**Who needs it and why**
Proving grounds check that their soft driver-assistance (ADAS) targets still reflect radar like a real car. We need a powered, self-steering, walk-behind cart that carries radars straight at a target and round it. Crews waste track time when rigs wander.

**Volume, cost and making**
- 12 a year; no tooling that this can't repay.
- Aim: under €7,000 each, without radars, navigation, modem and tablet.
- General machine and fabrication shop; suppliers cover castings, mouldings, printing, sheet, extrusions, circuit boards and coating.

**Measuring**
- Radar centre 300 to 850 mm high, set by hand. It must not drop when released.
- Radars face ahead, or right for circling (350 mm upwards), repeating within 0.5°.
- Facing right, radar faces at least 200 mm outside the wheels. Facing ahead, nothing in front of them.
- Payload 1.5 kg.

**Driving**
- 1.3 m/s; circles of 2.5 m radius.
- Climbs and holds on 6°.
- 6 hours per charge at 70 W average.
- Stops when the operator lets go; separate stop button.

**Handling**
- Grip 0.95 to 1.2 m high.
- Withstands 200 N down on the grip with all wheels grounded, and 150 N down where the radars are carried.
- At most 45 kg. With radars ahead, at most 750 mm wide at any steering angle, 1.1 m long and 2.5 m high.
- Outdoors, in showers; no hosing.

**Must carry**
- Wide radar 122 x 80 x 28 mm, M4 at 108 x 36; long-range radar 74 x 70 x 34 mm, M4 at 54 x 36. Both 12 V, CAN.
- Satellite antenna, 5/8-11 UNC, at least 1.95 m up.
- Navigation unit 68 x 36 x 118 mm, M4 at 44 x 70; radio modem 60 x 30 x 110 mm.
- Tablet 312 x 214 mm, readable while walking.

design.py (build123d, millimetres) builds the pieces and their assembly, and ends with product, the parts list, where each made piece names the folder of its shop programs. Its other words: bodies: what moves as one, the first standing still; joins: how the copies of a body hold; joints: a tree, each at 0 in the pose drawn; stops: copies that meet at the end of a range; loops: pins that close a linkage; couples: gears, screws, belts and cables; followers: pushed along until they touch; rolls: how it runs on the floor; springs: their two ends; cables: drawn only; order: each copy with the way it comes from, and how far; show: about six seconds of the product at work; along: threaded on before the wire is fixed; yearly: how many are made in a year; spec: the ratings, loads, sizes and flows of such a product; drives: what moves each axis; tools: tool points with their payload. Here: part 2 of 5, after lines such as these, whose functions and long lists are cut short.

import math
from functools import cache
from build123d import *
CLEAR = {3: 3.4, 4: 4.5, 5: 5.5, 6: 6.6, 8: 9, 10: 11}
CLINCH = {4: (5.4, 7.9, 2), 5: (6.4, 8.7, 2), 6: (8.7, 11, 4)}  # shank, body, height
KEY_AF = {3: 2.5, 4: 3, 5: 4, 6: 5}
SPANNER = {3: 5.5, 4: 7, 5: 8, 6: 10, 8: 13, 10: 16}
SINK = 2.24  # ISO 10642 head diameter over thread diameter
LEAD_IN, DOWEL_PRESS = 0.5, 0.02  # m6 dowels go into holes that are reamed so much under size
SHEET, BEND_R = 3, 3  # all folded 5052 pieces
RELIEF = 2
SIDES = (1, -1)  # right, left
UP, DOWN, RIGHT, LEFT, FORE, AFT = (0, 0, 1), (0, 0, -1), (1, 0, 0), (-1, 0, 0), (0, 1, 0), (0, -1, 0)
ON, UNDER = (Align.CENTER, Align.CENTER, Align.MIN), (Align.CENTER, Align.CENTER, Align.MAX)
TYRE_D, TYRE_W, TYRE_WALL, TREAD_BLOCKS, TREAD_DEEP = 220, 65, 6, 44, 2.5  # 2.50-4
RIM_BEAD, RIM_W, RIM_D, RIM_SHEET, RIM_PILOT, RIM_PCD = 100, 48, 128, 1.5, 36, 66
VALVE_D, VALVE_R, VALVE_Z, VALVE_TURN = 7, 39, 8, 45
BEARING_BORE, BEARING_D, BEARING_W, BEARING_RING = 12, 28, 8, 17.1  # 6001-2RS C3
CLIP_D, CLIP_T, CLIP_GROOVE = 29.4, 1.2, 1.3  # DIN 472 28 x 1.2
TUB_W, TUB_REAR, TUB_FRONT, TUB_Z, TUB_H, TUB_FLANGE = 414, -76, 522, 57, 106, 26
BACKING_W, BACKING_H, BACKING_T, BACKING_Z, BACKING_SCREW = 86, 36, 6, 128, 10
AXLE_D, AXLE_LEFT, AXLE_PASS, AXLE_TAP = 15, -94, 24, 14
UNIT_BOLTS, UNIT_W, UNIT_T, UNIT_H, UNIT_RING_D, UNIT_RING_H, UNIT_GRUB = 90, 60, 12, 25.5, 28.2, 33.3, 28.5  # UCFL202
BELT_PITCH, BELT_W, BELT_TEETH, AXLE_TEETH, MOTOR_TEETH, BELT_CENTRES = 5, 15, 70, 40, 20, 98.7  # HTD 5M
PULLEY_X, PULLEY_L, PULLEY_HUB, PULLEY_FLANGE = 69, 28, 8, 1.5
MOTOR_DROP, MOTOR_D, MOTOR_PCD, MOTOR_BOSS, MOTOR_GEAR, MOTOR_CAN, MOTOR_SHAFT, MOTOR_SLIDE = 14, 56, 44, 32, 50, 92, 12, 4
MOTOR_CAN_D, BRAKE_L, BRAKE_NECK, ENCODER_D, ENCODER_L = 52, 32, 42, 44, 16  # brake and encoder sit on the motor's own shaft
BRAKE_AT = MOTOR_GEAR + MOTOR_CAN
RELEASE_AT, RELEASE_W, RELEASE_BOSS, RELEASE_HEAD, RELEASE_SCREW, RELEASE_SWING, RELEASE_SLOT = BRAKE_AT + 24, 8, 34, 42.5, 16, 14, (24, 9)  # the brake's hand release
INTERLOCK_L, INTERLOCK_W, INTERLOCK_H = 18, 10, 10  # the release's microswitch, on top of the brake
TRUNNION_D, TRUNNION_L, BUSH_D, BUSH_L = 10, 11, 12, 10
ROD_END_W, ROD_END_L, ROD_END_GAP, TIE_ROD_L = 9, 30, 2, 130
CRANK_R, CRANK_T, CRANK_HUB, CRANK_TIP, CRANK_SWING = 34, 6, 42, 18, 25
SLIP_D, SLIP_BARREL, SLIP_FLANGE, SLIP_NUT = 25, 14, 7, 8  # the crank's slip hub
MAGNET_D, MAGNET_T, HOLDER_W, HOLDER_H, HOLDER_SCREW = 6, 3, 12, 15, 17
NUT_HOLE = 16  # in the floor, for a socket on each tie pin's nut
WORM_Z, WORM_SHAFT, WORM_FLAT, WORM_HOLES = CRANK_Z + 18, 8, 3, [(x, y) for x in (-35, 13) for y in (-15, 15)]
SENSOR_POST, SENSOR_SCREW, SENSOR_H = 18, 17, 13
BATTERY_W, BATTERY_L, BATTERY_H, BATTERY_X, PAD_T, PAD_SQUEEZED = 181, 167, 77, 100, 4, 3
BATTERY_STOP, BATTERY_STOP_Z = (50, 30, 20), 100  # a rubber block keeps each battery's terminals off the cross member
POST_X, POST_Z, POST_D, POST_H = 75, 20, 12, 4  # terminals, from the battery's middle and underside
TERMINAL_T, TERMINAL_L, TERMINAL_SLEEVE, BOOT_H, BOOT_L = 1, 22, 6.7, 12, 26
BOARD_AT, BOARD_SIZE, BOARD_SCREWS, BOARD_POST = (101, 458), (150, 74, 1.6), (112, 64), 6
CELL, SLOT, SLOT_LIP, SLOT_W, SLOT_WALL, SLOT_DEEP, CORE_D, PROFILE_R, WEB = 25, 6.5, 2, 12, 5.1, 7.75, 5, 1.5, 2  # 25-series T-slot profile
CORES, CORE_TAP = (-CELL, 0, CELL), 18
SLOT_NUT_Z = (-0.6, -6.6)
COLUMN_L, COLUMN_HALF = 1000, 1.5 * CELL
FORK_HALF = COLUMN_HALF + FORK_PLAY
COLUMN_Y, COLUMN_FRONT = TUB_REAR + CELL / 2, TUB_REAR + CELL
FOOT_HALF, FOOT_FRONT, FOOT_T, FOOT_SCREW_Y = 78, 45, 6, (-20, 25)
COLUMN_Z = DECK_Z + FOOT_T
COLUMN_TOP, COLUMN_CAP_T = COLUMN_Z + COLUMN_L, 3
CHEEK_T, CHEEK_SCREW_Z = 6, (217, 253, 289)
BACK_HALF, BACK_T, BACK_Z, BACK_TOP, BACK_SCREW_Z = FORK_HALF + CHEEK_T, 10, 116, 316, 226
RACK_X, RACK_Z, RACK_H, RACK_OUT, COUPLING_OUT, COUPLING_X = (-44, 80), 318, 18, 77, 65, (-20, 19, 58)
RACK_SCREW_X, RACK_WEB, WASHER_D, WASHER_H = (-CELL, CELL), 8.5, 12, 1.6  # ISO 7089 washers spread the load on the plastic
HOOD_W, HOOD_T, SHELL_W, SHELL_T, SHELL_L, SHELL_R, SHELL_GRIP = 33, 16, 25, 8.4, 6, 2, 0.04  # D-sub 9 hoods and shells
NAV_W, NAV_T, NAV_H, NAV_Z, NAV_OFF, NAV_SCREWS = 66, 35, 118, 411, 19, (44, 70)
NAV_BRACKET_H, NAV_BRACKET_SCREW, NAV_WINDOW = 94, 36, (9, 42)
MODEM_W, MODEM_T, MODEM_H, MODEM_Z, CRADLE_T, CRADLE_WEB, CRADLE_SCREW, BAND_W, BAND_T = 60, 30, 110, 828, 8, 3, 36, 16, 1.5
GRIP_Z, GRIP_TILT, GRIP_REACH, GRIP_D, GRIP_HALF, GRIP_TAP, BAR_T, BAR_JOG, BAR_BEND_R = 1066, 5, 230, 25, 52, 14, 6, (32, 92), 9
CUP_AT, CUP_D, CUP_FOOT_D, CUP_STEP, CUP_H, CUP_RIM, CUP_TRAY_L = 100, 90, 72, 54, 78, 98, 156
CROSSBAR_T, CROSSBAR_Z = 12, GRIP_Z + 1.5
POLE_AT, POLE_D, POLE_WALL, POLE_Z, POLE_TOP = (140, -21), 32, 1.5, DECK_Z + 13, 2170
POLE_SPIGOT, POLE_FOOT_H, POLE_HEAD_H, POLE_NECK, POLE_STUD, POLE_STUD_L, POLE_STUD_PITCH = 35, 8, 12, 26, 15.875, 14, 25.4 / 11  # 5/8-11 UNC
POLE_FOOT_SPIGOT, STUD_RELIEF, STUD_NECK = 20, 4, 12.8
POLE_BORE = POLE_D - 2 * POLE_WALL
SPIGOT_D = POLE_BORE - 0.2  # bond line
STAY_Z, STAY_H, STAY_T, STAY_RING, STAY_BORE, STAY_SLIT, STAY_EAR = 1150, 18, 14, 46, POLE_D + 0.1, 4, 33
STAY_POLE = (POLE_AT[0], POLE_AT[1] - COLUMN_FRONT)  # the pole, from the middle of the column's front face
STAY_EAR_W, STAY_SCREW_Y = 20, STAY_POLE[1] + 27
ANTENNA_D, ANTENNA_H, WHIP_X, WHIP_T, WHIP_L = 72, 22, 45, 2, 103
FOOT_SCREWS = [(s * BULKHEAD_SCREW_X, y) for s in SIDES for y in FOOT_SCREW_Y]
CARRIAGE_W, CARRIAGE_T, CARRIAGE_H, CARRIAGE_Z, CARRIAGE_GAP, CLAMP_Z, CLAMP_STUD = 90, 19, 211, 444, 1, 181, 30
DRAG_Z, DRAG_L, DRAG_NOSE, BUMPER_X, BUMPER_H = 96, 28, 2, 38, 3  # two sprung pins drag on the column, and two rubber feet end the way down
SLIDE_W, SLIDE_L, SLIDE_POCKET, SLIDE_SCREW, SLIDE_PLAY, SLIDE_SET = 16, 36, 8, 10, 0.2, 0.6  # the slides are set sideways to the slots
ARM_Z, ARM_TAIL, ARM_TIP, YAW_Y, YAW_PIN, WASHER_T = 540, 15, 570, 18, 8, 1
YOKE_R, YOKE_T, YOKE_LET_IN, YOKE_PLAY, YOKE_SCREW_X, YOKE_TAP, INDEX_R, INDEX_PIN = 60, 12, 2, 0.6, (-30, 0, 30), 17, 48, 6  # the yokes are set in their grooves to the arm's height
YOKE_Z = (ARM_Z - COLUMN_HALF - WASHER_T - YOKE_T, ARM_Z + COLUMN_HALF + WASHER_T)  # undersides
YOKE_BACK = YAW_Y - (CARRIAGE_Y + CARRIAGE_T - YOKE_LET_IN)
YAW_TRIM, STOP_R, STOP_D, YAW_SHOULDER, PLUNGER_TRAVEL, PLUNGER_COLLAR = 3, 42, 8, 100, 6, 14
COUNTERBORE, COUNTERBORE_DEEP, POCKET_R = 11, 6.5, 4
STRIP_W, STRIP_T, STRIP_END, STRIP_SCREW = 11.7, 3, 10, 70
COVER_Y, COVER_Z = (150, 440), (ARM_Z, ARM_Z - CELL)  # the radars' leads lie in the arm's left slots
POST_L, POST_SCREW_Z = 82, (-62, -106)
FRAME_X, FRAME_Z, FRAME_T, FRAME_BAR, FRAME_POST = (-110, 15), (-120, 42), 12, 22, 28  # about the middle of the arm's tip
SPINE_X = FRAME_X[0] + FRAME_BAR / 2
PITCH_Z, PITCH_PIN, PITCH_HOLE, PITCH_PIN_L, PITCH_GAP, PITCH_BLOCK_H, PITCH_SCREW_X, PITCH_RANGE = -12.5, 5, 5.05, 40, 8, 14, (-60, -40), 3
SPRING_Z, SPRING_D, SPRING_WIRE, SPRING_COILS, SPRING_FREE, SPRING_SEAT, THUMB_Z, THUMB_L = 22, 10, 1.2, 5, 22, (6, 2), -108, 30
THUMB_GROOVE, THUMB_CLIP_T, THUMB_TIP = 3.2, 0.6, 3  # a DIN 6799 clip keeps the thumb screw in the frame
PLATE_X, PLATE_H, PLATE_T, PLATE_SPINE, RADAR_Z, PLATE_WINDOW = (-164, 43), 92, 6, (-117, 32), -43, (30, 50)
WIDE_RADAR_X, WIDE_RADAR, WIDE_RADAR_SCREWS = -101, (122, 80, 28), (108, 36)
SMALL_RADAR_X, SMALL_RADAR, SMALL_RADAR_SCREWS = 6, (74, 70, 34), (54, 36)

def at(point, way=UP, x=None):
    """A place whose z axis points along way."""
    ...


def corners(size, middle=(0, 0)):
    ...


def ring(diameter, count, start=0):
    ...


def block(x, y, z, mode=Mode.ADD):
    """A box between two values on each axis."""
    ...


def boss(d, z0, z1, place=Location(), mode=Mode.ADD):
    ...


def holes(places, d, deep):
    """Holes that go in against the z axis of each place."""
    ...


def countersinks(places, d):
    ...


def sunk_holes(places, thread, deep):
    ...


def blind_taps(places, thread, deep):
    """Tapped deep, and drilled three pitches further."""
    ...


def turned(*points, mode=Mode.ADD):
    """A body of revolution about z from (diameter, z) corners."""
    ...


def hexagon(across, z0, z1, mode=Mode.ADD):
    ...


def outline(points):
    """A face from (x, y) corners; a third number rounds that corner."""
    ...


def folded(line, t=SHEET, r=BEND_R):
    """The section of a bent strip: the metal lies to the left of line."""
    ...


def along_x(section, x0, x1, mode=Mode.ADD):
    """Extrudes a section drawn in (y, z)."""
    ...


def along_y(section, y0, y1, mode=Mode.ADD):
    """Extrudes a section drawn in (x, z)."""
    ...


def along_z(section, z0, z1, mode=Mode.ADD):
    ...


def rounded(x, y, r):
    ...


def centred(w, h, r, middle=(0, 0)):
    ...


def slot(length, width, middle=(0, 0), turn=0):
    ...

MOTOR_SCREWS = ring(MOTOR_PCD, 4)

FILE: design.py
# ================================================================ column
def profile(cells):
    """The section of the T-slot profile, cells wide along x."""
    face, floor = CELL / 2, CELL / 2 - SLOT_DEEP
    floor_half = SLOT_W / 2 - (SLOT_DEEP - SLOT_WALL)
    middles = [(k - (cells - 1) / 2) * CELL for k in range(cells)]
    groove = [(SLOT / 2, face + 1), (SLOT / 2, face - SLOT_LIP), (SLOT_W / 2, face - SLOT_LIP), (SLOT_W / 2, face - SLOT_WALL), (floor_half, floor)]
    wall = face - SLOT_W / 2 - WEB
    void = [(wall, face - WEB), (wall, face - SLOT_WALL - 0.8), (SLOT_DEEP, floor_half)]
    void += [(x, -y) for x, y in void[::-1]]
    with BuildSketch() as section:
        RectangleRounded(cells * CELL, CELL, PROFILE_R)
        mouths = [Location((x, 0), turn) for x in middles for turn in (0, 180)] + [Location((middles[0], 0), 90), Location((middles[-1], 0), -90)]
        with Locations(*mouths):
            Polygon(*(groove + [(-x, y) for x, y in groove[::-1]])[::-1], align=None, mode=Mode.SUBTRACT)
        for x in middles[1:]:
            with Locations((x - face, 0)):
                Polygon(*(void + [(-a, b) for a, b in void[::-1]])[::-1], align=None, mode=Mode.SUBTRACT)
        with Locations(*[(x, 0) for x in middles]):
            Circle(CORE_D / 2, mode=Mode.SUBTRACT)
    return section.sketch


def make_column():
    with BuildPart() as column:
        along_z(profile(3), 0, COLUMN_L)
        holes([(x, 0, COLUMN_L) for x in CORES] + [at((x, 0, 0), DOWN) for x in CORES], 6, CORE_TAP)
    return column.part


def make_foot_plate():
    """Both cheeks are welded (TIG) to it and to the back plate: one bracket, into which the column is screwed."""
    with BuildPart() as foot:
        along_z(rounded((-FOOT_HALF, FOOT_HALF), (TUB_REAR, FOOT_FRONT), 3), 0, FOOT_T)
        holes([(x, y, FOOT_T) for x, y in FOOT_SCREWS], CLEAR[6], FOOT_T)
        sunk_holes([at((x, COLUMN_Y, 0), DOWN) for x in CORES], 6, FOOT_T)
    return foot.part


def make_back_plate():
    """Ties the column to the tub's rear wall."""
    with BuildPart() as plate:
        along_z(rounded((-BACK_HALF, BACK_HALF), (0, BACK_TOP - BACK_Z), 2), 0, BACK_T)
        holes([(s * CELL, z - BACK_Z, BACK_T) for s in SIDES for z in (BACKING_Z, BACK_SCREW_Z)], CLEAR[6], BACK_T)
    return plate.part


def make_cheek():
    with BuildPart() as cheek:
        along_z(rounded((-CELL / 2, CELL / 2), (0, BACK_TOP - COLUMN_Z), 1), 0, CHEEK_T)
        holes([(0, z - COLUMN_Z, CHEEK_T) for z in CHEEK_SCREW_Z], CLEAR[6], CHEEK_T)
    return cheek.part


def make_column_cap():
    with BuildPart() as cap:
        along_z(centred(2 * COLUMN_HALF, CELL, PROFILE_R), 0, COLUMN_CAP_T)
        holes([(x, 0, COLUMN_CAP_T) for x in CORES], CLEAR[6], COLUMN_CAP_T)
    return cap.part


def make_coupling_rack():
    """Holds the harness's three D-sub couplings; its back lies on y = 0."""
    with BuildPart() as rack:
        front = COUPLING_OUT - HOOD_T / 2 - 4
        along_z(outline([(RACK_X[0], -RACK_OUT, 5), (RACK_X[1], -RACK_OUT, 5), (RACK_X[1], -front, 5), (COLUMN_HALF, -12, 5), (COLUMN_HALF, 0), (-COLUMN_HALF, 0), (RACK_X[0], -front, 5)]), 0, RACK_H)
        for x in COUPLING_X:
            along_z(centred(HOOD_W + 0.6, HOOD_T + 0.6, 3.3, (x, -COUPLING_OUT)), 0, RACK_H, Mode.SUBTRACT)
        along_z(rounded((-COLUMN_HALF + 4, COLUMN_HALF - 4), (4 - front, -RACK_WEB), 4), 0, RACK_H, Mode.SUBTRACT)
        holes([at((x, 0, RACK_H / 2), FORE) for x in RACK_SCREW_X], CLEAR[6], RACK_OUT)
        holes([at((x, -RACK_OUT, RACK_H / 2), AFT) for x in RACK_SCREW_X], WASHER_D + 0.5, RACK_OUT - RACK_WEB)  # the way for screws and key
    return rack.part


def make_navigation_bracket():
    """A channel round the column's back; the column's rear face lies on y = 0."""
    out, tip = FORK_HALF + SHEET, CELL - 1
    with BuildPart() as bracket:
        along_z(folded([(-out, tip), (-out, -NAV_OFF), (out, -NAV_OFF), (out, tip)]), -NAV_BRACKET_H / 2, NAV_BRACKET_H / 2)
        along_x(centred(*NAV_WINDOW, 2, (0, 0)), -out, out, Mode.SUBTRACT)
        holes([at((s * out, CELL / 2, k * NAV_BRACKET_SCREW), (s, 0, 0)) for s in SIDES for k in SIDES], CLEAR[6], SHEET)
        holes([at((x, -NAV_OFF, z), AFT) for x, z in corners(NAV_SCREWS)], CLEAR[4], SHEET)
    return bracket.part


def make_modem_cradle():
    """The modem stands on two feet; its band passes through a channel in the back."""
    half, low = MODEM_W / 2, -MODEM_H / 2
    with BuildPart() as cradle:
        along_y(rounded((-half, half), (low - 5, MODEM_H / 2 - 6), 3), -CRADLE_T, 0)
        for s in SIDES:
            block((s * (half - 10), s * (half - 3)), (-CRADLE_T - MODEM_T + 4, -CRADLE_T), (low - 5, low))
        block((-half, half), (-2 * BAND_T, 0), (-BAND_W / 2 - 1, BAND_W / 2 + 1), Mode.SUBTRACT)
        spots = [at((0, -CRADLE_T, s * CRADLE_SCREW), AFT) for s in SIDES]
        holes(spots, CLEAR[6], CRADLE_T)
        holes(spots, WASHER_D + 1, CRADLE_T - CRADLE_WEB)
    return cradle.part


def make_handle_bar():
    """Jogs outward from the column's side to the grip; turned over, it is the left one."""
    r, jog = GRIP_D / 2, GRIP_HALF - FORK_HALF
    with BuildPart() as bar:
        along_z(folded([(0, r), (0, -BAR_JOG[0]), (jog, -BAR_JOG[1]), (jog, -GRIP_REACH - r)], BAR_T, BAR_BEND_R), -r, r)
        along_x(slot(GRIP_REACH + GRIP_D, GRIP_D, (-GRIP_REACH / 2, 0)), -1, jog + BAR_T + 1, Mode.INTERSECT)
        holes([at((BAR_T, 0, 0), RIGHT), at((jog + BAR_T, -GRIP_REACH, 0), RIGHT)], CLEAR[6], BAR_T)
    return bar.part


def make_crossbar():
    """Welded between the bars and screwed to the column's back, it takes the moment of a hand on the grip."""
    with BuildPart() as bar:
        along_z(centred(2 * FORK_HALF, GRIP_D, 1), 0, CROSSBAR_T)
        holes([(x, 0, CROSSBAR_T) for x in CORES], CLEAR[6], CROSSBAR_T)
    return bar.part


def make_cup_tray():
    """Welded under the bars; the screws in the column's sides lie over its origin."""
    start, wide = -CELL / 2 - CROSSBAR_T - RELIEF, GRIP_HALF + BAR_T
    half = [(FORK_HALF + BAR_T, start, 2), (FORK_HALF + BAR_T, -BAR_JOG[0]), (wide, -BAR_JOG[1]), (wide, -CUP_TRAY_L, 20)]
    with BuildPart() as tray:
        along_z(outline(half[::-1] + [(-p[0], *p[1:]) for p in half]), -SHEET, 0)
        holes([(0, -CUP_AT)], CUP_D + 0.4, SHEET)
    return tray.part


def make_grip():
    with BuildPart() as grip:
        turned((0, -GRIP_HALF), (GRIP_D - 1, -GRIP_HALF), (GRIP_D, LEAD_IN - GRIP_HALF), (GRIP_D, GRIP_HALF - LEAD_IN), (GRIP_D - 1, GRIP_HALF), (0, GRIP_HALF))
        blind_taps([at((0, 0, s * GRIP_HALF), (0, 0, s)) for s in SIDES], 6, GRIP_TAP)
    return grip.part


# ================================================================ pole


def make_pole():
    with BuildPart() as pole:
        boss(POLE_D, 0, POLE_TOP - POLE_Z)
        boss(POLE_BORE, 0, POLE_TOP - POLE_Z, mode=Mode.SUBTRACT)
    return pole.part


def make_pole_foot():
    with BuildPart() as foot:
        turned((10, -POLE_FOOT_H), (POLE_D - 4, -POLE_FOOT_H), (POLE_D, 2 - POLE_FOOT_H), (POLE_D, 0), (SPIGOT_D, 0), (SPIGOT_D, POLE_FOOT_SPIGOT - 1), (SPIGOT_D - 2, POLE_FOOT_SPIGOT), (10, POLE_FOOT_SPIGOT))
    return foot.part


def make_pole_head():
    stud = POLE_HEAD_H + POLE_STUD_L
    with BuildPart() as head:
        turned((0, -POLE_SPIGOT), (SPIGOT_D - 2, -POLE_SPIGOT), (SPIGOT_D, 1 - POLE_SPIGOT), (SPIGOT_D, 0), (POLE_D, 0), (POLE_D, 2), (POLE_NECK, 5), (POLE_NECK, POLE_HEAD_H), (STUD_NECK, POLE_HEAD_H),
               (STUD_NECK, POLE_HEAD_H + STUD_RELIEF), (POLE_STUD, POLE_HEAD_H + STUD_RELIEF), (POLE_STUD, stud - 1.5), (POLE_STUD - 3, stud), (0, stud))  # 5/8-11 UNC antenna stud
    return head.part


def make_whip_plate():
    """The antenna's ground plate, with a tongue for the modem's whip."""
    with BuildPart() as plate:
        with BuildSketch() as sketch:
            Circle(ANTENNA_D / 2 + 1)
            add(slot(WHIP_X + 22, 22, (WHIP_X / 2, 0)))
            fillet(sketch.vertices().filter_by(lambda v: abs(v.Y) > 10 and v.X < WHIP_X - 5), 5)
        extrude(amount=WHIP_T)
        holes([(0, 0, WHIP_T)], 16.2, WHIP_T)
        holes([(WHIP_X, 0, WHIP_T)], CLEAR[6], WHIP_T)
    return plate.part


def stay_outline():
    x, y = STAY_POLE
    with BuildSketch() as sketch:
        Polygon((-COLUMN_HALF, 0), (COLUMN_HALF + 8, 0), (x, y - 20), (x, y - 20 + STAY_T), (COLUMN_HALF + 8, STAY_T), (-COLUMN_HALF, STAY_T), align=None)
        with Locations((x, y)):
            Circle(STAY_RING / 2)
            Rectangle(STAY_EAR_W, STAY_EAR, align=(Align.CENTER, Align.MIN))
        roots = [(x - STAY_RING / 2, y - 8, 0), (x - STAY_EAR_W / 2, y + 20, 0), (x + STAY_EAR_W / 2, y + 20, 0), (x - 10, y - 21, 0)]
        fillet([sketch.vertices().sort_by_distance(p)[0] for p in roots], 6)
    return sketch.sketch


def make_pole_stay():
    """Clamped to the column's front; a slit ring grips the pole."""
    x, y = STAY_POLE
    with BuildPart() as stay:
        along_z(stay_outline(), 0, STAY_H)
        holes([(x, y, STAY_H)], STAY_BORE, STAY_H)
        block((x - STAY_SLIT / 2, x + STAY_SLIT / 2), (y, y + STAY_EAR), (0, STAY_H), Mode.SUBTRACT)
        screw = [at((x + STAY_EAR_W / 2, STAY_SCREW_Y, STAY_H / 2), RIGHT)]
        holes(screw, 5, STAY_EAR_W)
        holes(screw, CLEAR[5], STAY_EAR_W / 2)
        holes([at((s * CELL, STAY_T, STAY_H / 2), FORE) for s in SIDES], CLEAR[6], STAY_T)
    return stay.part


# ================================================================ carriage and arm
SLIDES = [(s * CELL, z) for s in SIDES for z in (SLIDE_L / 2, CARRIAGE_H - SLIDE_L / 2)]
YOKE_SCREWS = [(x, z + YOKE_T / 2 - CARRIAGE_Z) for z in YOKE_Z for x in YOKE_SCREW_X]
DRAG_PINS = [(s * CELL / 2, DRAG_Z) for s in SIDES]


def slide_pocket(x, z):
    """Open toward the carriage's nearer end."""
    return centred(SLIDE_W + SLIDE_SET, SLIDE_L + 2 * POCKET_R, POCKET_R, (x, z + math.copysign(POCKET_R, z - CARRIAGE_H / 2)))


def carriage_outline():
    return rounded((-CARRIAGE_W / 2, CARRIAGE_W / 2), (0, CARRIAGE_H), 3)


def make_carriage():
    """Its back lies on y = 0, with pockets for the slides; the yokes are let into its front."""
    with BuildPart() as carriage:
        along_y(carriage_outline(), 0, CARRIAGE_T)
        for spot in SLIDES:
            along_y(slide_pocket(*spot), 0, SLIDE_POCKET, Mode.SUBTRACT)
        for z in YOKE_Z:
            block((-CARRIAGE_W, CARRIAGE_W), (CARRIAGE_T - YOKE_LET_IN, CARRIAGE_T), (z - CARRIAGE_Z - YOKE_PLAY / 2, z - CARRIAGE_Z + YOKE_T + YOKE_PLAY / 2), Mode.SUBTRACT)
        back = lambda spots: [at((x, 0, z), AFT) for x, z in spots]
        holes(back([(x, z + s * SLIDE_SCREW) for x, z in SLIDES for s in SIDES]), CLEAR[4], CARRIAGE_T)
        holes(back([(0, CLAMP_Z)]), 6, CARRIAGE_T)
        holes(back(DRAG_PINS), 12, CARRIAGE_T)
        holes(back(YOKE_SCREWS), CLEAR[6], CARRIAGE_T)
        holes(back(YOKE_SCREWS), COUNTERBORE, COUNTERBORE_DEEP)
    return carriage.part


SLIDE_BASE, SLIDE_NECK, SLIDE_HEAD = CARRIAGE_GAP + SLIDE_POCKET, SLOT - SLIDE_PLAY, SLOT_W - 3 * SLIDE_PLAY
SLIDE_LIP, SLIDE_DEEP = SLOT_LIP + SLIDE_PLAY, SLOT_WALL - SLIDE_PLAY


def make_slide():
    """A T that runs in the column's slot; the column's face lies on z = 0."""
    with BuildPart() as slide:
        along_z(centred(SLIDE_W, SLIDE_L, POCKET_R + 0.5), -SLIDE_DEEP, SLIDE_BASE)
        for s in SIDES:
            block((s * SLIDE_HEAD / 2, s * SLIDE_W), (-SLIDE_L, SLIDE_L), (-SLIDE_DEEP, 0), Mode.SUBTRACT)
            block((s * SLIDE_NECK / 2, s * SLIDE_W), (-SLIDE_L, SLIDE_L), (-SLIDE_LIP, 0), Mode.SUBTRACT)
        holes([(0, s * SLIDE_SCREW, SLIDE_BASE) for s in SIDES], 4, SLIDE_BASE + SLIDE_DEEP)
    return slide.part


def swung(x, y, angle):
    """A point of the arm after it has swung to the right by angle."""
    a = math.radians(-angle)
    return x * math.cos(a) - y * math.sin(a), x * math.sin(a) + y * math.cos(a)


INDEXES = [swung(0, INDEX_R, angle) for angle in (0, 90)]
YAW_STOPS = [swung(-(CELL + STOP_D) / 2, STOP_R, -YAW_TRIM), swung((CELL + STOP_D) / 2, STOP_R, 90 + YAW_TRIM)]


def yoke(upper):
    """A half-round lug about the yaw pin."""
    with BuildPart() as lug:
        with BuildSketch() as sketch:
            Rectangle(2 * YOKE_R, YOKE_BACK, align=(Align.CENTER, Align.MAX))
            Circle(YOKE_R)
            with Locations((0, -YOKE_BACK)):
                Rectangle(2 * YOKE_R, YOKE_R, align=(Align.CENTER, Align.MAX), mode=Mode.SUBTRACT)
            fillet(sketch.vertices().group_by(Axis.Y)[0], 4)
        extrude(amount=YOKE_T)
        holes([(0, 0, YOKE_T)], YAW_PIN, YOKE_T)
        countersinks([(0, 0, YOKE_T)], YAW_PIN + 2 * LEAD_IN)
        holes([(x, y, YOKE_T) for x, y in (INDEXES if upper else YAW_STOPS)], 12 if upper else STOP_D - DOWEL_PRESS, YOKE_T)
        blind_taps([at((x, -YOKE_BACK, YOKE_T / 2), AFT) for x in YOKE_SCREW_X], 6, YOKE_TAP)
    return lug.part


def make_upper_yoke():
    return yoke(True)


def make_lower_yoke():
    return yoke(False)


def make_thrust_washer():
    with BuildPart() as washer:
        boss(CELL - 1, 0, WASHER_T)
        holes([(0, 0, WASHER_T)], YAW_PIN + 0.3, WASHER_T)
    return washer.part


ARM_L = ARM_TIP - YAW_Y


def make_arm():
    """Lies along z, with the yaw pin along x through the origin."""
    with BuildPart() as arm:
        along_z(profile(3), -ARM_TAIL, ARM_L)
        holes([(x, 0, ARM_L) for x in CORES], 6, CORE_TAP)
        holes([at((COLUMN_HALF, 0, 0), RIGHT)], YAW_PIN, 2 * COLUMN_HALF)
    return arm.part


def make_index_strip():
    """Lies in the arm's top slot, on the yaw pin; a set screw jams it under the lips once the radars are aimed, and the plungers drop into it."""
    with BuildPart() as strip:
        along_z(rounded((-STRIP_W / 2, STRIP_W / 2), (-STRIP_END, STRIP_SCREW + STRIP_END), 2), 0, STRIP_T)
        holes([(0, 0, STRIP_T)], YAW_PIN, STRIP_T)
        holes([(0, INDEX_R, STRIP_T)], INDEX_PIN, STRIP_T)
        holes([(0, STRIP_SCREW, STRIP_T)], 4, STRIP_T)
    return strip.part


def make_tip_post():
    with BuildPart() as post:
        along_z(profile(1), -POST_L, 0)
    return post.part


FRAME_WINDOW_X = (FRAME_X[0] + FRAME_BAR, FRAME_X[1] - FRAME_POST)
FRAME_SCREW_Z = CORES + POST_SCREW_Z


def make_head_frame():
    """Screwed to the arm's tip and the post; its back lies on y = 0."""
    with BuildPart() as frame:
        along_y(rounded(FRAME_X, FRAME_Z, 3), 0, FRAME_T)
        along_y(rounded(FRAME_WINDOW_X, (FRAME_Z[0] + FRAME_BAR, FRAME_Z[1] - FRAME_BAR), 6), 0, FRAME_T, Mode.SUBTRACT)
        front = lambda spots: [at((x, FRAME_T, z), FORE) for x, z in spots]
        holes(front([(0, z) for z in FRAME_SCREW_Z]), CLEAR[6], FRAME_T)
        holes(front([(0, z) for z in FRAME_SCREW_Z]), COUNTERBORE, COUNTERBORE_DEEP)
        holes(front([(SPINE_X, SPRING_Z)]), SPRING_D + 1, SPRING_SEAT[0])
        holes(front([(SPINE_X, THUMB_Z)]), 5, FRAME_T)
        holes([at((FRAME_X[1], FRAME_T / 2, PITCH_Z), RIGHT)], PITCH_HOLE, FRAME_X[1] - FRAME_X[0])
    return frame.part


PLATE_OUT = FRAME_T / 2 + PITCH_GAP  # from the pitch pins to the radar plate
PITCH_BLOCK_X = (FRAME_WINDOW_X[0] + 0.15, FRAME_WINDOW_X[1] - 0.15)


def make_pitch_block():
    """Rocks in the frame's window on two dowels, about x."""
    with BuildPart() as rocker:
        block(PITCH_BLOCK_X, (-FRAME_T / 2, PLATE_OUT), (-PITCH_BLOCK_H / 2, PITCH_BLOCK_H / 2))
        holes([at((PITCH_BLOCK_X[0], 0, 0), LEFT), at((PITCH_BLOCK_X[1], 0, 0), RIGHT)], PITCH_PIN - DOWEL_PRESS, PITCH_PIN_L / 2 + 2)
        holes([at((x, PLATE_OUT, 0), FORE) for x in PITCH_SCREW_X], 4, PLATE_OUT + FRAME_T / 2)
    return rocker.part


RADAR_SCREWS = corners(WIDE_RADAR_SCREWS, (WIDE_RADAR_X, RADAR_Z)) + corners(SMALL_RADAR_SCREWS, (SMALL_RADAR_X, RADAR_Z))


def make_radar_plate():
    """Carries both radars; the tabs of its spine meet the spring and the thumb screw. Its back lies on y = 0."""
    low, high, left, right = RADAR_Z - PLATE_H / 2, RADAR_Z + PLATE_H / 2, FRAME_X[0], FRAME_WINDOW_X[0]
    points = [(PLATE_X[0], low, 6), (left, low, 4), (left, PLATE_SPINE[0], 3), (right, PLATE_SPINE[0], 3), (right, low, 4), (PLATE_X[1], low, 6),
              (PLATE_X[1], high, 6), (right, high, 4), (right, PLATE_SPINE[1], 3), (left, PLATE_SPINE[1], 3), (left, high, 4), (PLATE_X[0], high, 6)]
    with BuildPart() as plate:
        along_y(outline(points), 0, PLATE_T)
        for s in SIDES:
            along_y(centred(*PLATE_WINDOW, 3, (SPINE_X + s * (FRAME_BAR + PLATE_WINDOW[0]) / 2, RADAR_Z - 3)), 0, PLATE_T, Mode.SUBTRACT)
        holes([at((x, 0, z), AFT) for x, z in RADAR_SCREWS], CLEAR[4], PLATE_T)
        sunk_holes([at((x, PLATE_T, PITCH_Z), FORE) for x in PITCH_SCREW_X], 4, PLATE_T)
        holes([at((SPINE_X, 0, SPRING_Z), AFT)], SPRING_D + 1, SPRING_SEAT[1])
    return plate.part


SPRING_L = PITCH_GAP + sum(SPRING_SEAT)


def make_pitch_spring():
    with BuildPart() as spring:
        boss(SPRING_D, 0, SPRING_L)
        boss(SPRING_D - 2 * SPRING_WIRE, 0, SPRING_L, mode=Mode.SUBTRACT)
    return spring.part


# ================================================================ bought: fasteners


def shank(d, length):
    tip = min(0.12 * d, 0.6)
    return [(0, -length), (d - 2 * tip, -length), (d, tip - length)]


@cache
def cap_screw(d, length):
    """ISO 4762"""
    head = {4: 7, 5: 8.5, 6: 10}[d]
    with BuildPart() as screw:
        turned(*shank(d, length), (d, 0), (head, 0), (head, 0.9 * d), (0.9 * head, d), (0, d))
        hexagon(KEY_AF[d], 0.45 * d, d, Mode.SUBTRACT)
    return screw.part


@cache
def button_screw(d, length):
    """ISO 7380"""
    head, h = {3: 5.7, 4: 7.6, 5: 9.5, 6: 10.5}[d], 0.55 * d
    with BuildPart() as screw:
        turned(*shank(d, length), (d, 0), (head, 0), (head, 0.15 * h), (0.9 * head, 0.4 * h), (0.7 * head, 0.75 * h), (0.48 * head, h), (0, h))
        hexagon(0.62 * d, 0.4 * h, h, Mode.SUBTRACT)
    return screw.part


@cache
def sunk_screw(d, length):
    """ISO 10642"""
    with BuildPart() as screw:
        turned(*shank(d, length), (d, -(SINK - 1) * d / 2), (SINK * d, 0), (0, 0))
        hexagon(0.62 * d, -0.44 * d, 0, Mode.SUBTRACT)
    return screw.part


@cache
def set_screw(d, length):
    """ISO 4026"""
    with BuildPart() as screw:
        turned(*shank(d, length), (d, 0), (0, 0))
        hexagon(d / 2, -0.39 * length, 0, Mode.SUBTRACT)
    return screw.part


def spanner_head(d, h):
    af = SPANNER[d]
    hexagon(af, 0, h)
    turned((0, 0), (af, 0), (1.16 * af, 0.062 * af), (1.16 * af, h - 0.062 * af), (af, h), (0, h), mode=Mode.INTERSECT)


@cache
def hex_bolt(d, length):
    """ISO 4017"""
    with BuildPart() as bolt:
        spanner_head(d, {6: 4, 8: 5.3, 10: 6.4}[d])
        turned(*shank(d, length), (d, 0), (0, 0))
    return bolt.part


@cache
def thin_nut(d):
    """ISO 4035"""
    with BuildPart() as nut:
        spanner_head(d, d / 2)
        boss(d, 0, d, mode=Mode.SUBTRACT)
    return nut.part


@cache
def lock_nut(d):
    """ISO 10511"""
    h, total = {3: (2.4, 4), 4: (3.2, 5), 6: (5.2, 7), 10: (8.4, 11.4)}[d]
    with BuildPart() as nut:
        spanner_head(d, h)
        turned((0, h), (0.94 * SPANNER[d], h), (0.8 * SPANNER[d], total), (0, total))
        boss(d, 0, total, mode=Mode.SUBTRACT)
    return nut.part


@cache
def sleeve(outside, bore, length):
    with BuildPart() as part:
        boss(outside, 0, length)
        boss(bore, 0, length, mode=Mode.SUBTRACT)
    return part.part


def make_washer():
    """ISO 7089, M6"""
    return sleeve(WASHER_D, 6.4, WASHER_H)


@cache
def clinch_nut(d):
    neck, body, h = CLINCH[d]
    with BuildPart() as nut:
        turned((d, -0.9), (neck, -0.9), (neck, 0), (body, 0), (body, h), (d, h))
    return nut.part


@cache
def dowel(d, length):
    """ISO 2338"""
    with BuildPart() as pin:
        turned((0, 0), (0.8 * d, 0), (d, 0.1 * d), (d, length - 0.1 * d), (0.8 * d, length), (0, length))
    return pin.part


@cache
def standoff(length, d=3):
    with BuildPart() as post:
        hexagon(SPANNER[d], 0, length)
        boss(d, 0, length, mode=Mode.SUBTRACT)
    return post.part

def make_board_standoff():
    with BuildPart() as post:
        hexagon(SPANNER[3], 0, BOARD_POST)
        turned(*shank(3, 6), (3, 0), (0, 0))
        holes([(0, 0, BOARD_POST)], 3, BOARD_POST - 1)
    return post.part


@cache
def wing_screw(length):
    """DIN 316, M6; its wings lie along x."""
    wing = [(3, 1), (8, 2), (14, 9, 3), (13, 16, 3), (7, 14, 2), (3, 7)]
    with BuildPart() as screw:
        turned(*shank(6, length), (6, 0), (11, 0), (9, 8), (0, 8))
        for s in SIDES:
            along_y(outline([(s * p[0], *p[1:]) for p in wing][::s]), -1.2, 1.2)
    return screw.part


def make_hole_plug():
    """Its head lies under z = 0; a barb springs out behind the sheet."""
    neck = NUT_HOLE - 0.1
    with BuildPart() as plug:
        turned((0, -1.5), (18, -1.5), (20, 0), (neck, 0), (neck, SHEET), (neck + 0.8, SHEET + 0.3), (neck - 1, SHEET + 3), (neck - 2, SHEET + 3), (neck - 2, 0), (0, 0))
        with Locations((0, 0, 0.5)):
            with PolarLocations(NUT_HOLE / 2, 6):
                Box(4, 1.6, SHEET + 3, align=ON, mode=Mode.SUBTRACT)
    return plug.part


def make_drag_pin():
    """A spring plunger as it is set, with its pin's tip on z = 0."""
    with BuildPart() as plunger:
        turned((0, 0), (5, 0), (6, LEAD_IN), (6, DRAG_NOSE), (10.8, DRAG_NOSE), (12, DRAG_NOSE + 0.6), (12, DRAG_NOSE + DRAG_L), (0, DRAG_NOSE + DRAG_L))
        hexagon(4, DRAG_L - 2, DRAG_NOSE + DRAG_L, Mode.SUBTRACT)
    return plunger.part


def make_bumper():
    with BuildPart() as foot:
        turned((0, 0), (10, 0), (9, -BUMPER_H), (0, -BUMPER_H))
    return foot.part


@cache
def key(width, length):
    """DIN 6885 A; it lies along z, on x = 0."""
    with BuildPart() as part:
        along_x(slot(length, width, turn=90), 0, width)
    return part.part


@cache
def make_slot_nut():
    """The profile's face lies on z = 0, the slot runs along x. A sprung ball on the slot's floor holds the nut where it is put."""
    half = [(3.9, SLOT_NUT_Z[1]), (5.7, -4.8), (5.7, -SLOT_LIP), (3.1, -SLOT_LIP), (3.1, SLOT_NUT_Z[0])]
    with BuildPart() as nut:
        along_x(outline(half + [(-y, z) for y, z in half[::-1]]), -8, 8)
        holes([(0, 0, 0)], 6, SLOT_DEEP)
        with Locations((5.5, 0, 1.5 - SLOT_DEEP)):
            Sphere(1.5)
    return nut.part


def make_threaded_rod():
    with BuildPart() as rod:
        turned(*shank(6, TIE_ROD_L), (6, 0), (0, 0))
    return rod.part


def make_yaw_pin():
    """ISO 7379 shoulder screw; the nut squeezes the washers before it reaches the shoulder."""
    with BuildPart() as pin:
        turned(*shank(6, YAW_SHOULDER + 13), (6, -YAW_SHOULDER), (YAW_PIN - 0.03, -YAW_SHOULDER), (YAW_PIN - 0.03, 0), (13, 0), (13, 5), (12, 5.5), (0, 5.5))
        hexagon(4, 2, 5.5, Mode.SUBTRACT)
    return pin.part


def make_thumb_screw():
    groove = (THUMB_TIP - THUMB_L - THUMB_CLIP_T - 0.05, THUMB_TIP - THUMB_L)
    with BuildPart() as screw:
        turned((0, -THUMB_L), (1, -THUMB_L), (5, 1.2 - THUMB_L), (5, groove[0]), (THUMB_GROOVE, groove[0]), (THUMB_GROOVE, groove[1]), (5, groove[1]),
               (5, 0), (19, 0), (20, 0.5), (20, 3.5), (19, 4), (0, 4))
    return screw.part


def make_thumb_screw_clip():
    """DIN 6799; it opens toward x."""
    with BuildPart() as clip:
        boss(7, 0, THUMB_CLIP_T)
        boss(THUMB_GROOVE, 0, THUMB_CLIP_T, mode=Mode.SUBTRACT)
        block((0, 4), (-1.35, 1.35), (0, THUMB_CLIP_T), Mode.SUBTRACT)
    return clip.part


@cache
def clinch_stud(d, length):
    """Its head lies flush with the sheet's far face, on z = 0."""
    with BuildPart() as stud:
        turned((0, 0), (d, 0), (d, length - 0.12 * d), (0.76 * d, length), (0, length))
    return stud.part


def make_slot_cover():
    """It shuts a lead in the slot, with a barb behind each lip; the profile's face lies on z = 0."""
    leg, wall, barb = SLOT / 2 - 0.05, 0.6, 0.35
    half = [(leg, 0), (leg, -SLOT_LIP), (leg + barb, -SLOT_LIP), (leg - wall / 2, -SLOT_LIP - 1), (leg - wall, -SLOT_LIP - 1), (leg - wall, -wall)]
    with BuildPart() as cover:
        along_x(outline(half[::-1] + [(-y, z) for y, z in half]), (COVER_Y[0] - COVER_Y[1]) / 2, (COVER_Y[1] - COVER_Y[0]) / 2)
    return cover.part


@cache
def star_knob(stud):
    """DIN 6336, 32 mm, with an M6 stud."""
    with BuildPart() as knob:
        with BuildSketch(Plane.XY.offset(10)) as star:
            Circle(16)
            with PolarLocations(18, 7):
                Circle(4.8, mode=Mode.SUBTRACT)
            fillet(star.vertices(), 2)
        extrude(amount=11)
        turned((0, 10), (33, 10), (33, 16), (26, 19.5), (14, 21), (0, 21), mode=Mode.INTERSECT)
        turned(*shank(6, stud), (6, 0), (12, 0), (12, 10), (0, 10))
    return knob.part


def make_plunger_body():
    with BuildPart() as body:
        hexagon(17, 0, 6)
        boss(12, -YOKE_T, PLUNGER_COLLAR)
        boss(INDEX_PIN + 0.05, -YOKE_T, PLUNGER_COLLAR, mode=Mode.SUBTRACT)
    return body.part


def make_plunger_pin():
    tip, d = -YOKE_T - PLUNGER_TRAVEL, INDEX_PIN - 0.03
    with BuildPart() as pin:
        with BuildSketch(Plane.XZ):
            add(outline([(0, tip), (d / 2 - LEAD_IN, tip), (d / 2, tip + LEAD_IN), (d / 2, PLUNGER_COLLAR), (10, PLUNGER_COLLAR), (10, 20, 3), (19, 23, 4), (19, 36, 7), (0, 38)]))
        revolve(axis=Axis.Z)
    return pin.part


# ================================================================ bought: wheels and bearings
def make_tyre():
    r, bead, half, lip = TYRE_D / 2, RIM_BEAD / 2, TYRE_W / 2, RIM_W / 2
    flange = RIM_D / 2 - 3
    side = [(bead, 12), (bead, lip, 2.5), (flange, lip), (flange + 9, half, 12), (r - 10, half, 8), (r - 3, half - 6, 6), (r, 9, 60)]
    with BuildPart() as tyre:
        with BuildSketch(Plane.XZ):
            flip = lambda points: [(p[0], -p[1], *p[2:]) for p in points[::-1]]
            add(outline(side + flip(side) + flip([(flange - 3, 12)]) + [(flange + 12, 5 - half, 10), (r - 9, 5 - half, 14), (r - TYRE_WALL, 0, 60), (r - 9, half - 5, 14), (flange + 12, half - 5, 10), (flange - 3, 12)]))
            with Locations(*[(r, z) for z in (-11, 0, 11)]):
                Rectangle(2 * TREAD_DEEP, 2, mode=Mode.SUBTRACT)  # grooves round the tread
        revolve(axis=Axis.Z)
        for s in SIDES:  # grooves across each shoulder
            groove = outline([(r - TREAD_DEEP + 0.3, s * 11), (r + 2, s * 11), (r + 2, s * (half + 1)), (r - 15, s * (half + 1)), (r - 6, s * (half - 7))][::s])
            with PolarLocations(0, TREAD_BLOCKS, start_angle=(s + 2) * 90 / TREAD_BLOCKS):
                add(Solid.extrude((Plane.XZ.offset(-1.75) * groove).face(), (0, -3.5, 0)), mode=Mode.SUBTRACT)
    return tyre.part


def make_inner_tube():
    with BuildPart() as tube:
        with BuildSketch(Plane.XZ):
            add(rounded((RIM_BEAD / 2 + 12, TYRE_D / 2 - 10), (-21, 21), 8))
            offset(amount=-1.2, mode=Mode.SUBTRACT)
        revolve(axis=Axis.Z)
        turn = Rot(0, 0, VALVE_TURN)
        boss(VALVE_D, VALVE_R - 4, RIM_BEAD / 2 + 12.8, turn * at((0, 0, VALVE_Z), RIGHT))
        boss(VALVE_D - 1, VALVE_Z, VALVE_Z + 18, turn * Pos(VALVE_R + 1, 0, 0))
    return tube.part


def make_rim():
    """Two pressed halves, back to back."""
    bead, lip, t = RIM_BEAD / 2, RIM_W / 2, RIM_SHEET
    with BuildPart() as rim:
        with BuildSketch(Plane.XZ):
            add(folded([(RIM_PILOT / 2, 0), (bead, 0), (bead, lip), (RIM_D / 2 - 3, lip), (RIM_D / 2, lip + 3)], t, 2))
            mirror(about=Plane.XZ)
        revolve(axis=Axis.Z)
        holes([(x, y, t) for x, y in ring(RIM_PCD, 4)], CLEAR[8], 2 * t)
        holes([Rot(0, 0, VALVE_TURN) * at((bead + 1, 0, VALVE_Z), RIGHT)], VALVE_D + 1, 5)
    return rim.part


def make_bearing_outer():
    with BuildPart() as part:
        turned((17.7, 0), (BEARING_D - 0.6, 0), (BEARING_D, 0.3), (BEARING_D, BEARING_W - 0.3), (BEARING_D - 0.6, BEARING_W), (17.7, BEARING_W))
    return part.part


def make_circlip():
    with BuildPart() as clip:
        with BuildSketch():
            Circle(CLIP_D / 2)
            with Locations((0, -0.6)):
                Circle(CLIP_D / 2 - 2.3, mode=Mode.SUBTRACT)
            with Locations(*[(s * 4.7, -11.3) for s in SIDES]):
                Circle(2.2)
                Circle(1, mode=Mode.SUBTRACT)
            Rectangle(5.4, CLIP_D, align=(Align.CENTER, Align.MAX), mode=Mode.SUBTRACT)
        extrude(amount=CLIP_T)
    return clip.part


def make_kingpin_bush():
    with BuildPart() as bush:
        turned((TRUNNION_D, 1), (18, 1), (18, 0), (BUSH_D, 0), (BUSH_D, 1.8 - BUSH_L), (BUSH_D - 0.9, 1 - BUSH_L), (TRUNNION_D, 1 - BUSH_L))
    return bush.part


def make_bearing_housing():
    with BuildPart() as housing:
        with BuildSketch():
            Circle(UNIT_W / 2)
            with Locations(*[(s * UNIT_BOLTS / 2, 0) for s in SIDES]):
                Circle(11.5)
            make_hull()
        extrude(amount=UNIT_T)
        turned((0, UNIT_T), (UNIT_W - 4, UNIT_T), (UNIT_W - 6, UNIT_H), (0, UNIT_H))
        turned((0, 0), (50, 0), (50, 6.5), (UNIT_RING_D + 0.1, 6.5), (UNIT_RING_D + 0.1, 23.5), (42, 23.5), (42, UNIT_H), (0, UNIT_H), mode=Mode.SUBTRACT)
        holes([(s * UNIT_BOLTS / 2, 0, UNIT_T) for s in SIDES], 12, UNIT_T)
    return housing.part


def make_bearing_insert():
    with BuildPart() as insert:
        boss(UNIT_RING_D, 2.3, UNIT_RING_H)
        boss(AXLE_D, 0, UNIT_RING_H, mode=Mode.SUBTRACT)
        holes([at((0, UNIT_RING_D / 2, UNIT_GRUB), FORE)], 6, UNIT_RING_D / 2)
    return insert.part


def make_rod_end():
    """Its eye lies about z, its shank points along x."""
    with BuildPart() as body:
        boss(18, -3.4, 3.4)
        boss(10, 7.7, ROD_END_L, at((0, 0, 0), RIGHT))
        boss(11, ROD_END_L - 5, ROD_END_L, at((0, 0, 0), RIGHT))
        holes([at((ROD_END_L, 0, 0), RIGHT)], 6, 12)
        Sphere(6.38, mode=Mode.SUBTRACT)
    return body.part


def make_rod_end_ball():
    with BuildPart() as ball:
        Sphere(6.35)
        Box(13, 13, ROD_END_W, mode=Mode.INTERSECT)
        Cylinder(3, ROD_END_W, mode=Mode.SUBTRACT)
    return ball.part


# ================================================================ bought: drives
def make_drive_motor():
    """Its flange lies on z = 0, with y down."""
    with BuildPart() as motor:
        turned((0, -BRAKE_AT), (MOTOR_CAN_D, -BRAKE_AT), (MOTOR_CAN_D, -MOTOR_GEAR), (MOTOR_D, -MOTOR_GEAR), (MOTOR_D, 0), (MOTOR_BOSS, 0), (MOTOR_BOSS, 4),
               (MOTOR_SHAFT + 0.1, 4), (MOTOR_SHAFT + 0.1, -20), (0, -20))
        holes(MOTOR_SCREWS, 5, 10)
    return motor.part


def make_drive_motor_shaft():
    with BuildPart() as shaft:
        turned((0, -20), (MOTOR_SHAFT, -20), (MOTOR_SHAFT, 31.5), (MOTOR_SHAFT - 1, 32), (0, 32))
        block((MOTOR_SHAFT / 2 - 1, MOTOR_SHAFT), (-6, 6), (7, 32), Mode.SUBTRACT)
    return shaft.part


BELT_R = [n * BELT_PITCH / (2 * math.pi) for n in (AXLE_TEETH, MOTOR_TEETH)]
BELT_LEAN = math.asin((BELT_R[0] - BELT_R[1]) / BELT_CENTRES)
BELT_RUN = BELT_CENTRES * math.cos(BELT_LEAN)
BELT_LAND, BELT_BACK, BELT_TOOTH = 0.57, 1.17, [(0.58, 1.94), (1.07, 1.6), (1.44, 0.97), (1.8, 0)]


def belt_point(s, h):
    """s along the pitch line, clockwise from the top of the axle pulley, and h outside it."""
    (r1, r2), a = BELT_R, BELT_LEAN
    wrap = r2 * (math.pi - 2 * a)
    if s < BELT_RUN:
        return (r1 + h) * math.sin(a) + s * math.cos(a), (r1 + h) * math.cos(a) - s * math.sin(a)
    if s < BELT_RUN + wrap:
        t = math.pi / 2 - a - (s - BELT_RUN) / r2
        return BELT_CENTRES + (r2 + h) * math.cos(t), (r2 + h) * math.sin(t)
    s -= BELT_RUN + wrap
    if s < BELT_RUN:
        return BELT_CENTRES + (r2 + h) * math.sin(a) - s * math.cos(a), -(r2 + h) * math.cos(a) - s * math.sin(a)
    t = a - math.pi / 2 - (s - BELT_RUN) / r1
    return (r1 + h) * math.cos(t), (r1 + h) * math.sin(t)


def make_belt():
    half = [(u, -BELT_LAND - deep) for u, deep in BELT_TOOTH]
    teeth = [belt_point((k + 0.5) * BELT_PITCH + u, h) for k in range(BELT_TEETH) for u, h in [(-u, h) for u, h in half[::-1]] + half]
    r1, r2 = [r + BELT_BACK for r in BELT_R]
    a, b = belt_point(0, BELT_BACK), belt_point(BELT_RUN, BELT_BACK)
    with BuildPart() as belt:
        with BuildSketch():
            with BuildLine():
                Line(a, b)
                ThreePointArc(b, (BELT_CENTRES + r2, 0), (b[0], -b[1]))
                Line((b[0], -b[1]), (a[0], -a[1]))
                ThreePointArc((a[0], -a[1]), (-r1, 0), a)
            make_face()
            Polygon(*teeth[::-1], align=None, mode=Mode.SUBTRACT)
        extrude(amount=BELT_W / 2, both=True)
    return belt.part


def pulley(teeth, bore, hub, flange, screw, first_groove):
    tip = teeth * BELT_PITCH / math.pi - 2 * BELT_LAND
    with BuildPart() as wheel:
        with BuildSketch(Plane.XY.offset(PULLEY_HUB)):
            Circle(tip / 2)
            with PolarLocations(tip / 2, teeth, start_angle=math.degrees(first_groove)):
                SlotOverall(4.4, 3.3, mode=Mode.SUBTRACT)
        extrude(amount=PULLEY_L - PULLEY_HUB)
        boss(hub, 0, PULLEY_HUB)
        for z in (PULLEY_HUB, PULLEY_L - PULLEY_FLANGE):
            boss(flange, z, z + PULLEY_FLANGE)
        boss(bore, 0, PULLEY_L, mode=Mode.SUBTRACT)
        if bore == AXLE_D:
            block((0, bore / 2 + 2.3), (-2.5, 2.5), (0, PULLEY_L), Mode.SUBTRACT)
        holes([at((hub / 2, 0, PULLEY_HUB / 2), RIGHT)], screw, hub / 2)
    return wheel.part


def make_axle_pulley():
    return pulley(AXLE_TEETH, AXLE_D, 40, 70, 5, math.pi / 2 - BELT_LEAN + math.pi / AXLE_TEETH)


def make_motor_pulley():
    return pulley(MOTOR_TEETH, MOTOR_SHAFT, 23, 36, 4, math.pi / 2 - BELT_LEAN + (BELT_RUN - BELT_PITCH / 2) / BELT_R[1])


def make_brake():
    """On the motor's end shield, ahead of the 28:1 reduction: its 0.5 N m are 14 N m at the wheel."""
    neck, end = RELEASE_W / 2 + 0.2 - RELEASE_AT, -BRAKE_AT - BRAKE_L
    with BuildPart() as brake:
        block((-INTERLOCK_W / 2, INTERLOCK_W / 2), (-MOTOR_CAN_D / 2 - INTERLOCK_H, 0), (end, end + INTERLOCK_L))  # the microswitch bridges the cam ring, which works it
        boss(MOTOR_CAN_D + 0.4, neck, neck - RELEASE_W - 0.4, mode=Mode.SUBTRACT)
        turned((0, -BRAKE_AT), (MOTOR_CAN_D - 2, -BRAKE_AT), (MOTOR_CAN_D - 2, neck), (0, neck))
        boss(BRAKE_NECK, neck, end)
        boss(MOTOR_CAN_D - 2, neck - RELEASE_W - 0.4, end)
    return brake.part


def make_brake_release():
    """A cam ring that lifts the brake by hand, and rests at both ends; its handle screws in from under the floor."""
    faces = (-RELEASE_AT - RELEASE_W / 2, -RELEASE_AT + RELEASE_W / 2)
    with BuildPart() as cam:
        boss(MOTOR_CAN_D, *faces)
        block((-4.5, 4.5), (0, RELEASE_BOSS), faces)
        boss(BRAKE_NECK + 0.1, *faces, mode=Mode.SUBTRACT)
        holes([at((0, RELEASE_BOSS, -RELEASE_AT), FORE)], 5, 10)
    return cam.part


def make_release_handle():
    with BuildPart() as screw:
        turned(*shank(5, RELEASE_SCREW), (5, 0), (12, 0), (12, 3), (11, 3.5), (0, 3.5))
    return screw.part


def make_motor_encoder():
    face = -BRAKE_AT - BRAKE_L
    with BuildPart() as encoder:
        turned((0, face), (ENCODER_D, face), (ENCODER_D, face + 2 - ENCODER_L), (ENCODER_D - 4, face - ENCODER_L), (0, face - ENCODER_L))
    return encoder.part


def make_steering_motor():
    """Its mounting face lies on z = 0 and its shaft points down."""
    with BuildPart() as motor:
        along_z(rounded((-40, 18), (-20, 20), 3), 0, 33)
        boss(13, -1, 0)
        boss(31.5, 40, 92, at((0, 0, 16.5), LEFT))
        boss(12, 92, 95, at((0, 0, 16.5), LEFT))
        boss(WORM_SHAFT + 0.1, -1, 30, mode=Mode.SUBTRACT)
        holes([at((x, y, 0), DOWN) for x, y in WORM_HOLES], 4, 6)
    return motor.part


def make_steering_motor_shaft():
    with BuildPart() as shaft:
        turned((0, -15), (WORM_SHAFT - 0.8, -15), (WORM_SHAFT - 0.02, -14.6), (WORM_SHAFT - 0.02, 30), (0, 30))
        block((WORM_FLAT, WORM_SHAFT), (-4, 4), (-15, -3), Mode.SUBTRACT)
    return shaft.part


def make_slip_hub():
    """Flange with its lining, and the barrel on which the crank sits; the crank's underside lies on z = 0."""
    top, end = CRANK_T + SLIP_FLANGE, -SLIP_NUT - 0.5
    with BuildPart() as hub:
        turned((0, end), (SLIP_BARREL - 1, end), (SLIP_BARREL, -SLIP_NUT), (SLIP_BARREL, -1), (SLIP_BARREL - 0.04, -1), (SLIP_BARREL - 0.04, CRANK_T), (SLIP_D, CRANK_T), (SLIP_D, top), (0, top))
        with BuildSketch(Plane.XY.offset(end)):  # a D for the worm gear motor's shaft
            Circle(WORM_SHAFT / 2)
            with Locations((WORM_FLAT, 0)):
                Rectangle(WORM_SHAFT, WORM_SHAFT, align=(Align.MIN, Align.CENTER), mode=Mode.SUBTRACT)
        extrude(amount=top - end, mode=Mode.SUBTRACT)
        holes([at((-SLIP_D / 2, 0, top - 3), LEFT)], 4, SLIP_D / 2)  # the set screw presses flat on flat
    return hub.part


def make_slip_hub_nut():
    """With the second lining and the disc spring."""
    with BuildPart() as nut:
        boss(SLIP_D, -3, 0)
        hexagon(19, -SLIP_NUT, -3)
        boss(SLIP_BARREL, -SLIP_NUT, 0, mode=Mode.SUBTRACT)
    return nut.part


def make_magnet():
    with BuildPart() as magnet:
        boss(MAGNET_D, 0, MAGNET_T)
    return magnet.part


def make_angle_sensor():
    with BuildPart() as sensor:
        along_z(slot(2 * SENSOR_SCREW + 10, 14), 0, 3)
        boss(22, 0, SENSOR_H)
        holes([(s * SENSOR_SCREW, 0, 3) for s in SIDES], CLEAR[3], 3)
    return sensor.part


# ================================================================ bought: electrics
def make_battery():
    """It lies on its side, with its terminals toward -y and its plus at +x."""
    with BuildPart() as battery:
        Box(BATTERY_W, BATTERY_L, BATTERY_H, align=ON)
        fillet(battery.edges(), 3)
        for post in POSTS:
            boss(POST_D, -POST_H, 0, post)
        holes(POSTS, 5, 10)
    return battery.part


POSTS = [at((s * POST_X, -BATTERY_L / 2 - POST_H, POST_Z), AFT, UP) for s in SIDES]


def make_battery_lug():
    """It lies on the post's face, z = 0; its wire leaves along x."""
    # Ring and sleeve are one body
    barrel = at((0, 0, 2.8), RIGHT)
    with BuildPart() as terminal:
        boss(9.5, 0, TERMINAL_T)
        block((0, 9), (-2, 2), (0, TERMINAL_T))
        boss(TERMINAL_SLEEVE, 8.3, TERMINAL_L, barrel)
        holes([barrel * Pos(0, 0, TERMINAL_L)], 4, 12)
        holes([(0, 0, TERMINAL_T)], 5.3, TERMINAL_T)
    return terminal.part


def make_terminal_boot():
    """It grips the post, and covers screw and ring terminal down to the battery's case."""
    roof, way = BOOT_H - POST_H, TERMINAL_SLEEVE / 2 + 0.4
    with BuildPart() as boot:
        boss(POST_D + 4, -POST_H, roof)
        block((0, BOOT_L), (-way - 1.5, way + 1.5), (-POST_H, roof))
        boss(POST_D - 0.2, -POST_H, roof - 1.5, mode=Mode.SUBTRACT)
        block((0, BOOT_L), (-way, way), (-1, roof - 1.5), Mode.SUBTRACT)
        block((POST_D / 2 + 2, BOOT_L), (-way, way), (-POST_H, 0), Mode.SUBTRACT)
    return boot.part


def make_battery_stop():
    with BuildPart() as stop:
        Box(*BATTERY_STOP, align=ON)
    return stop.part
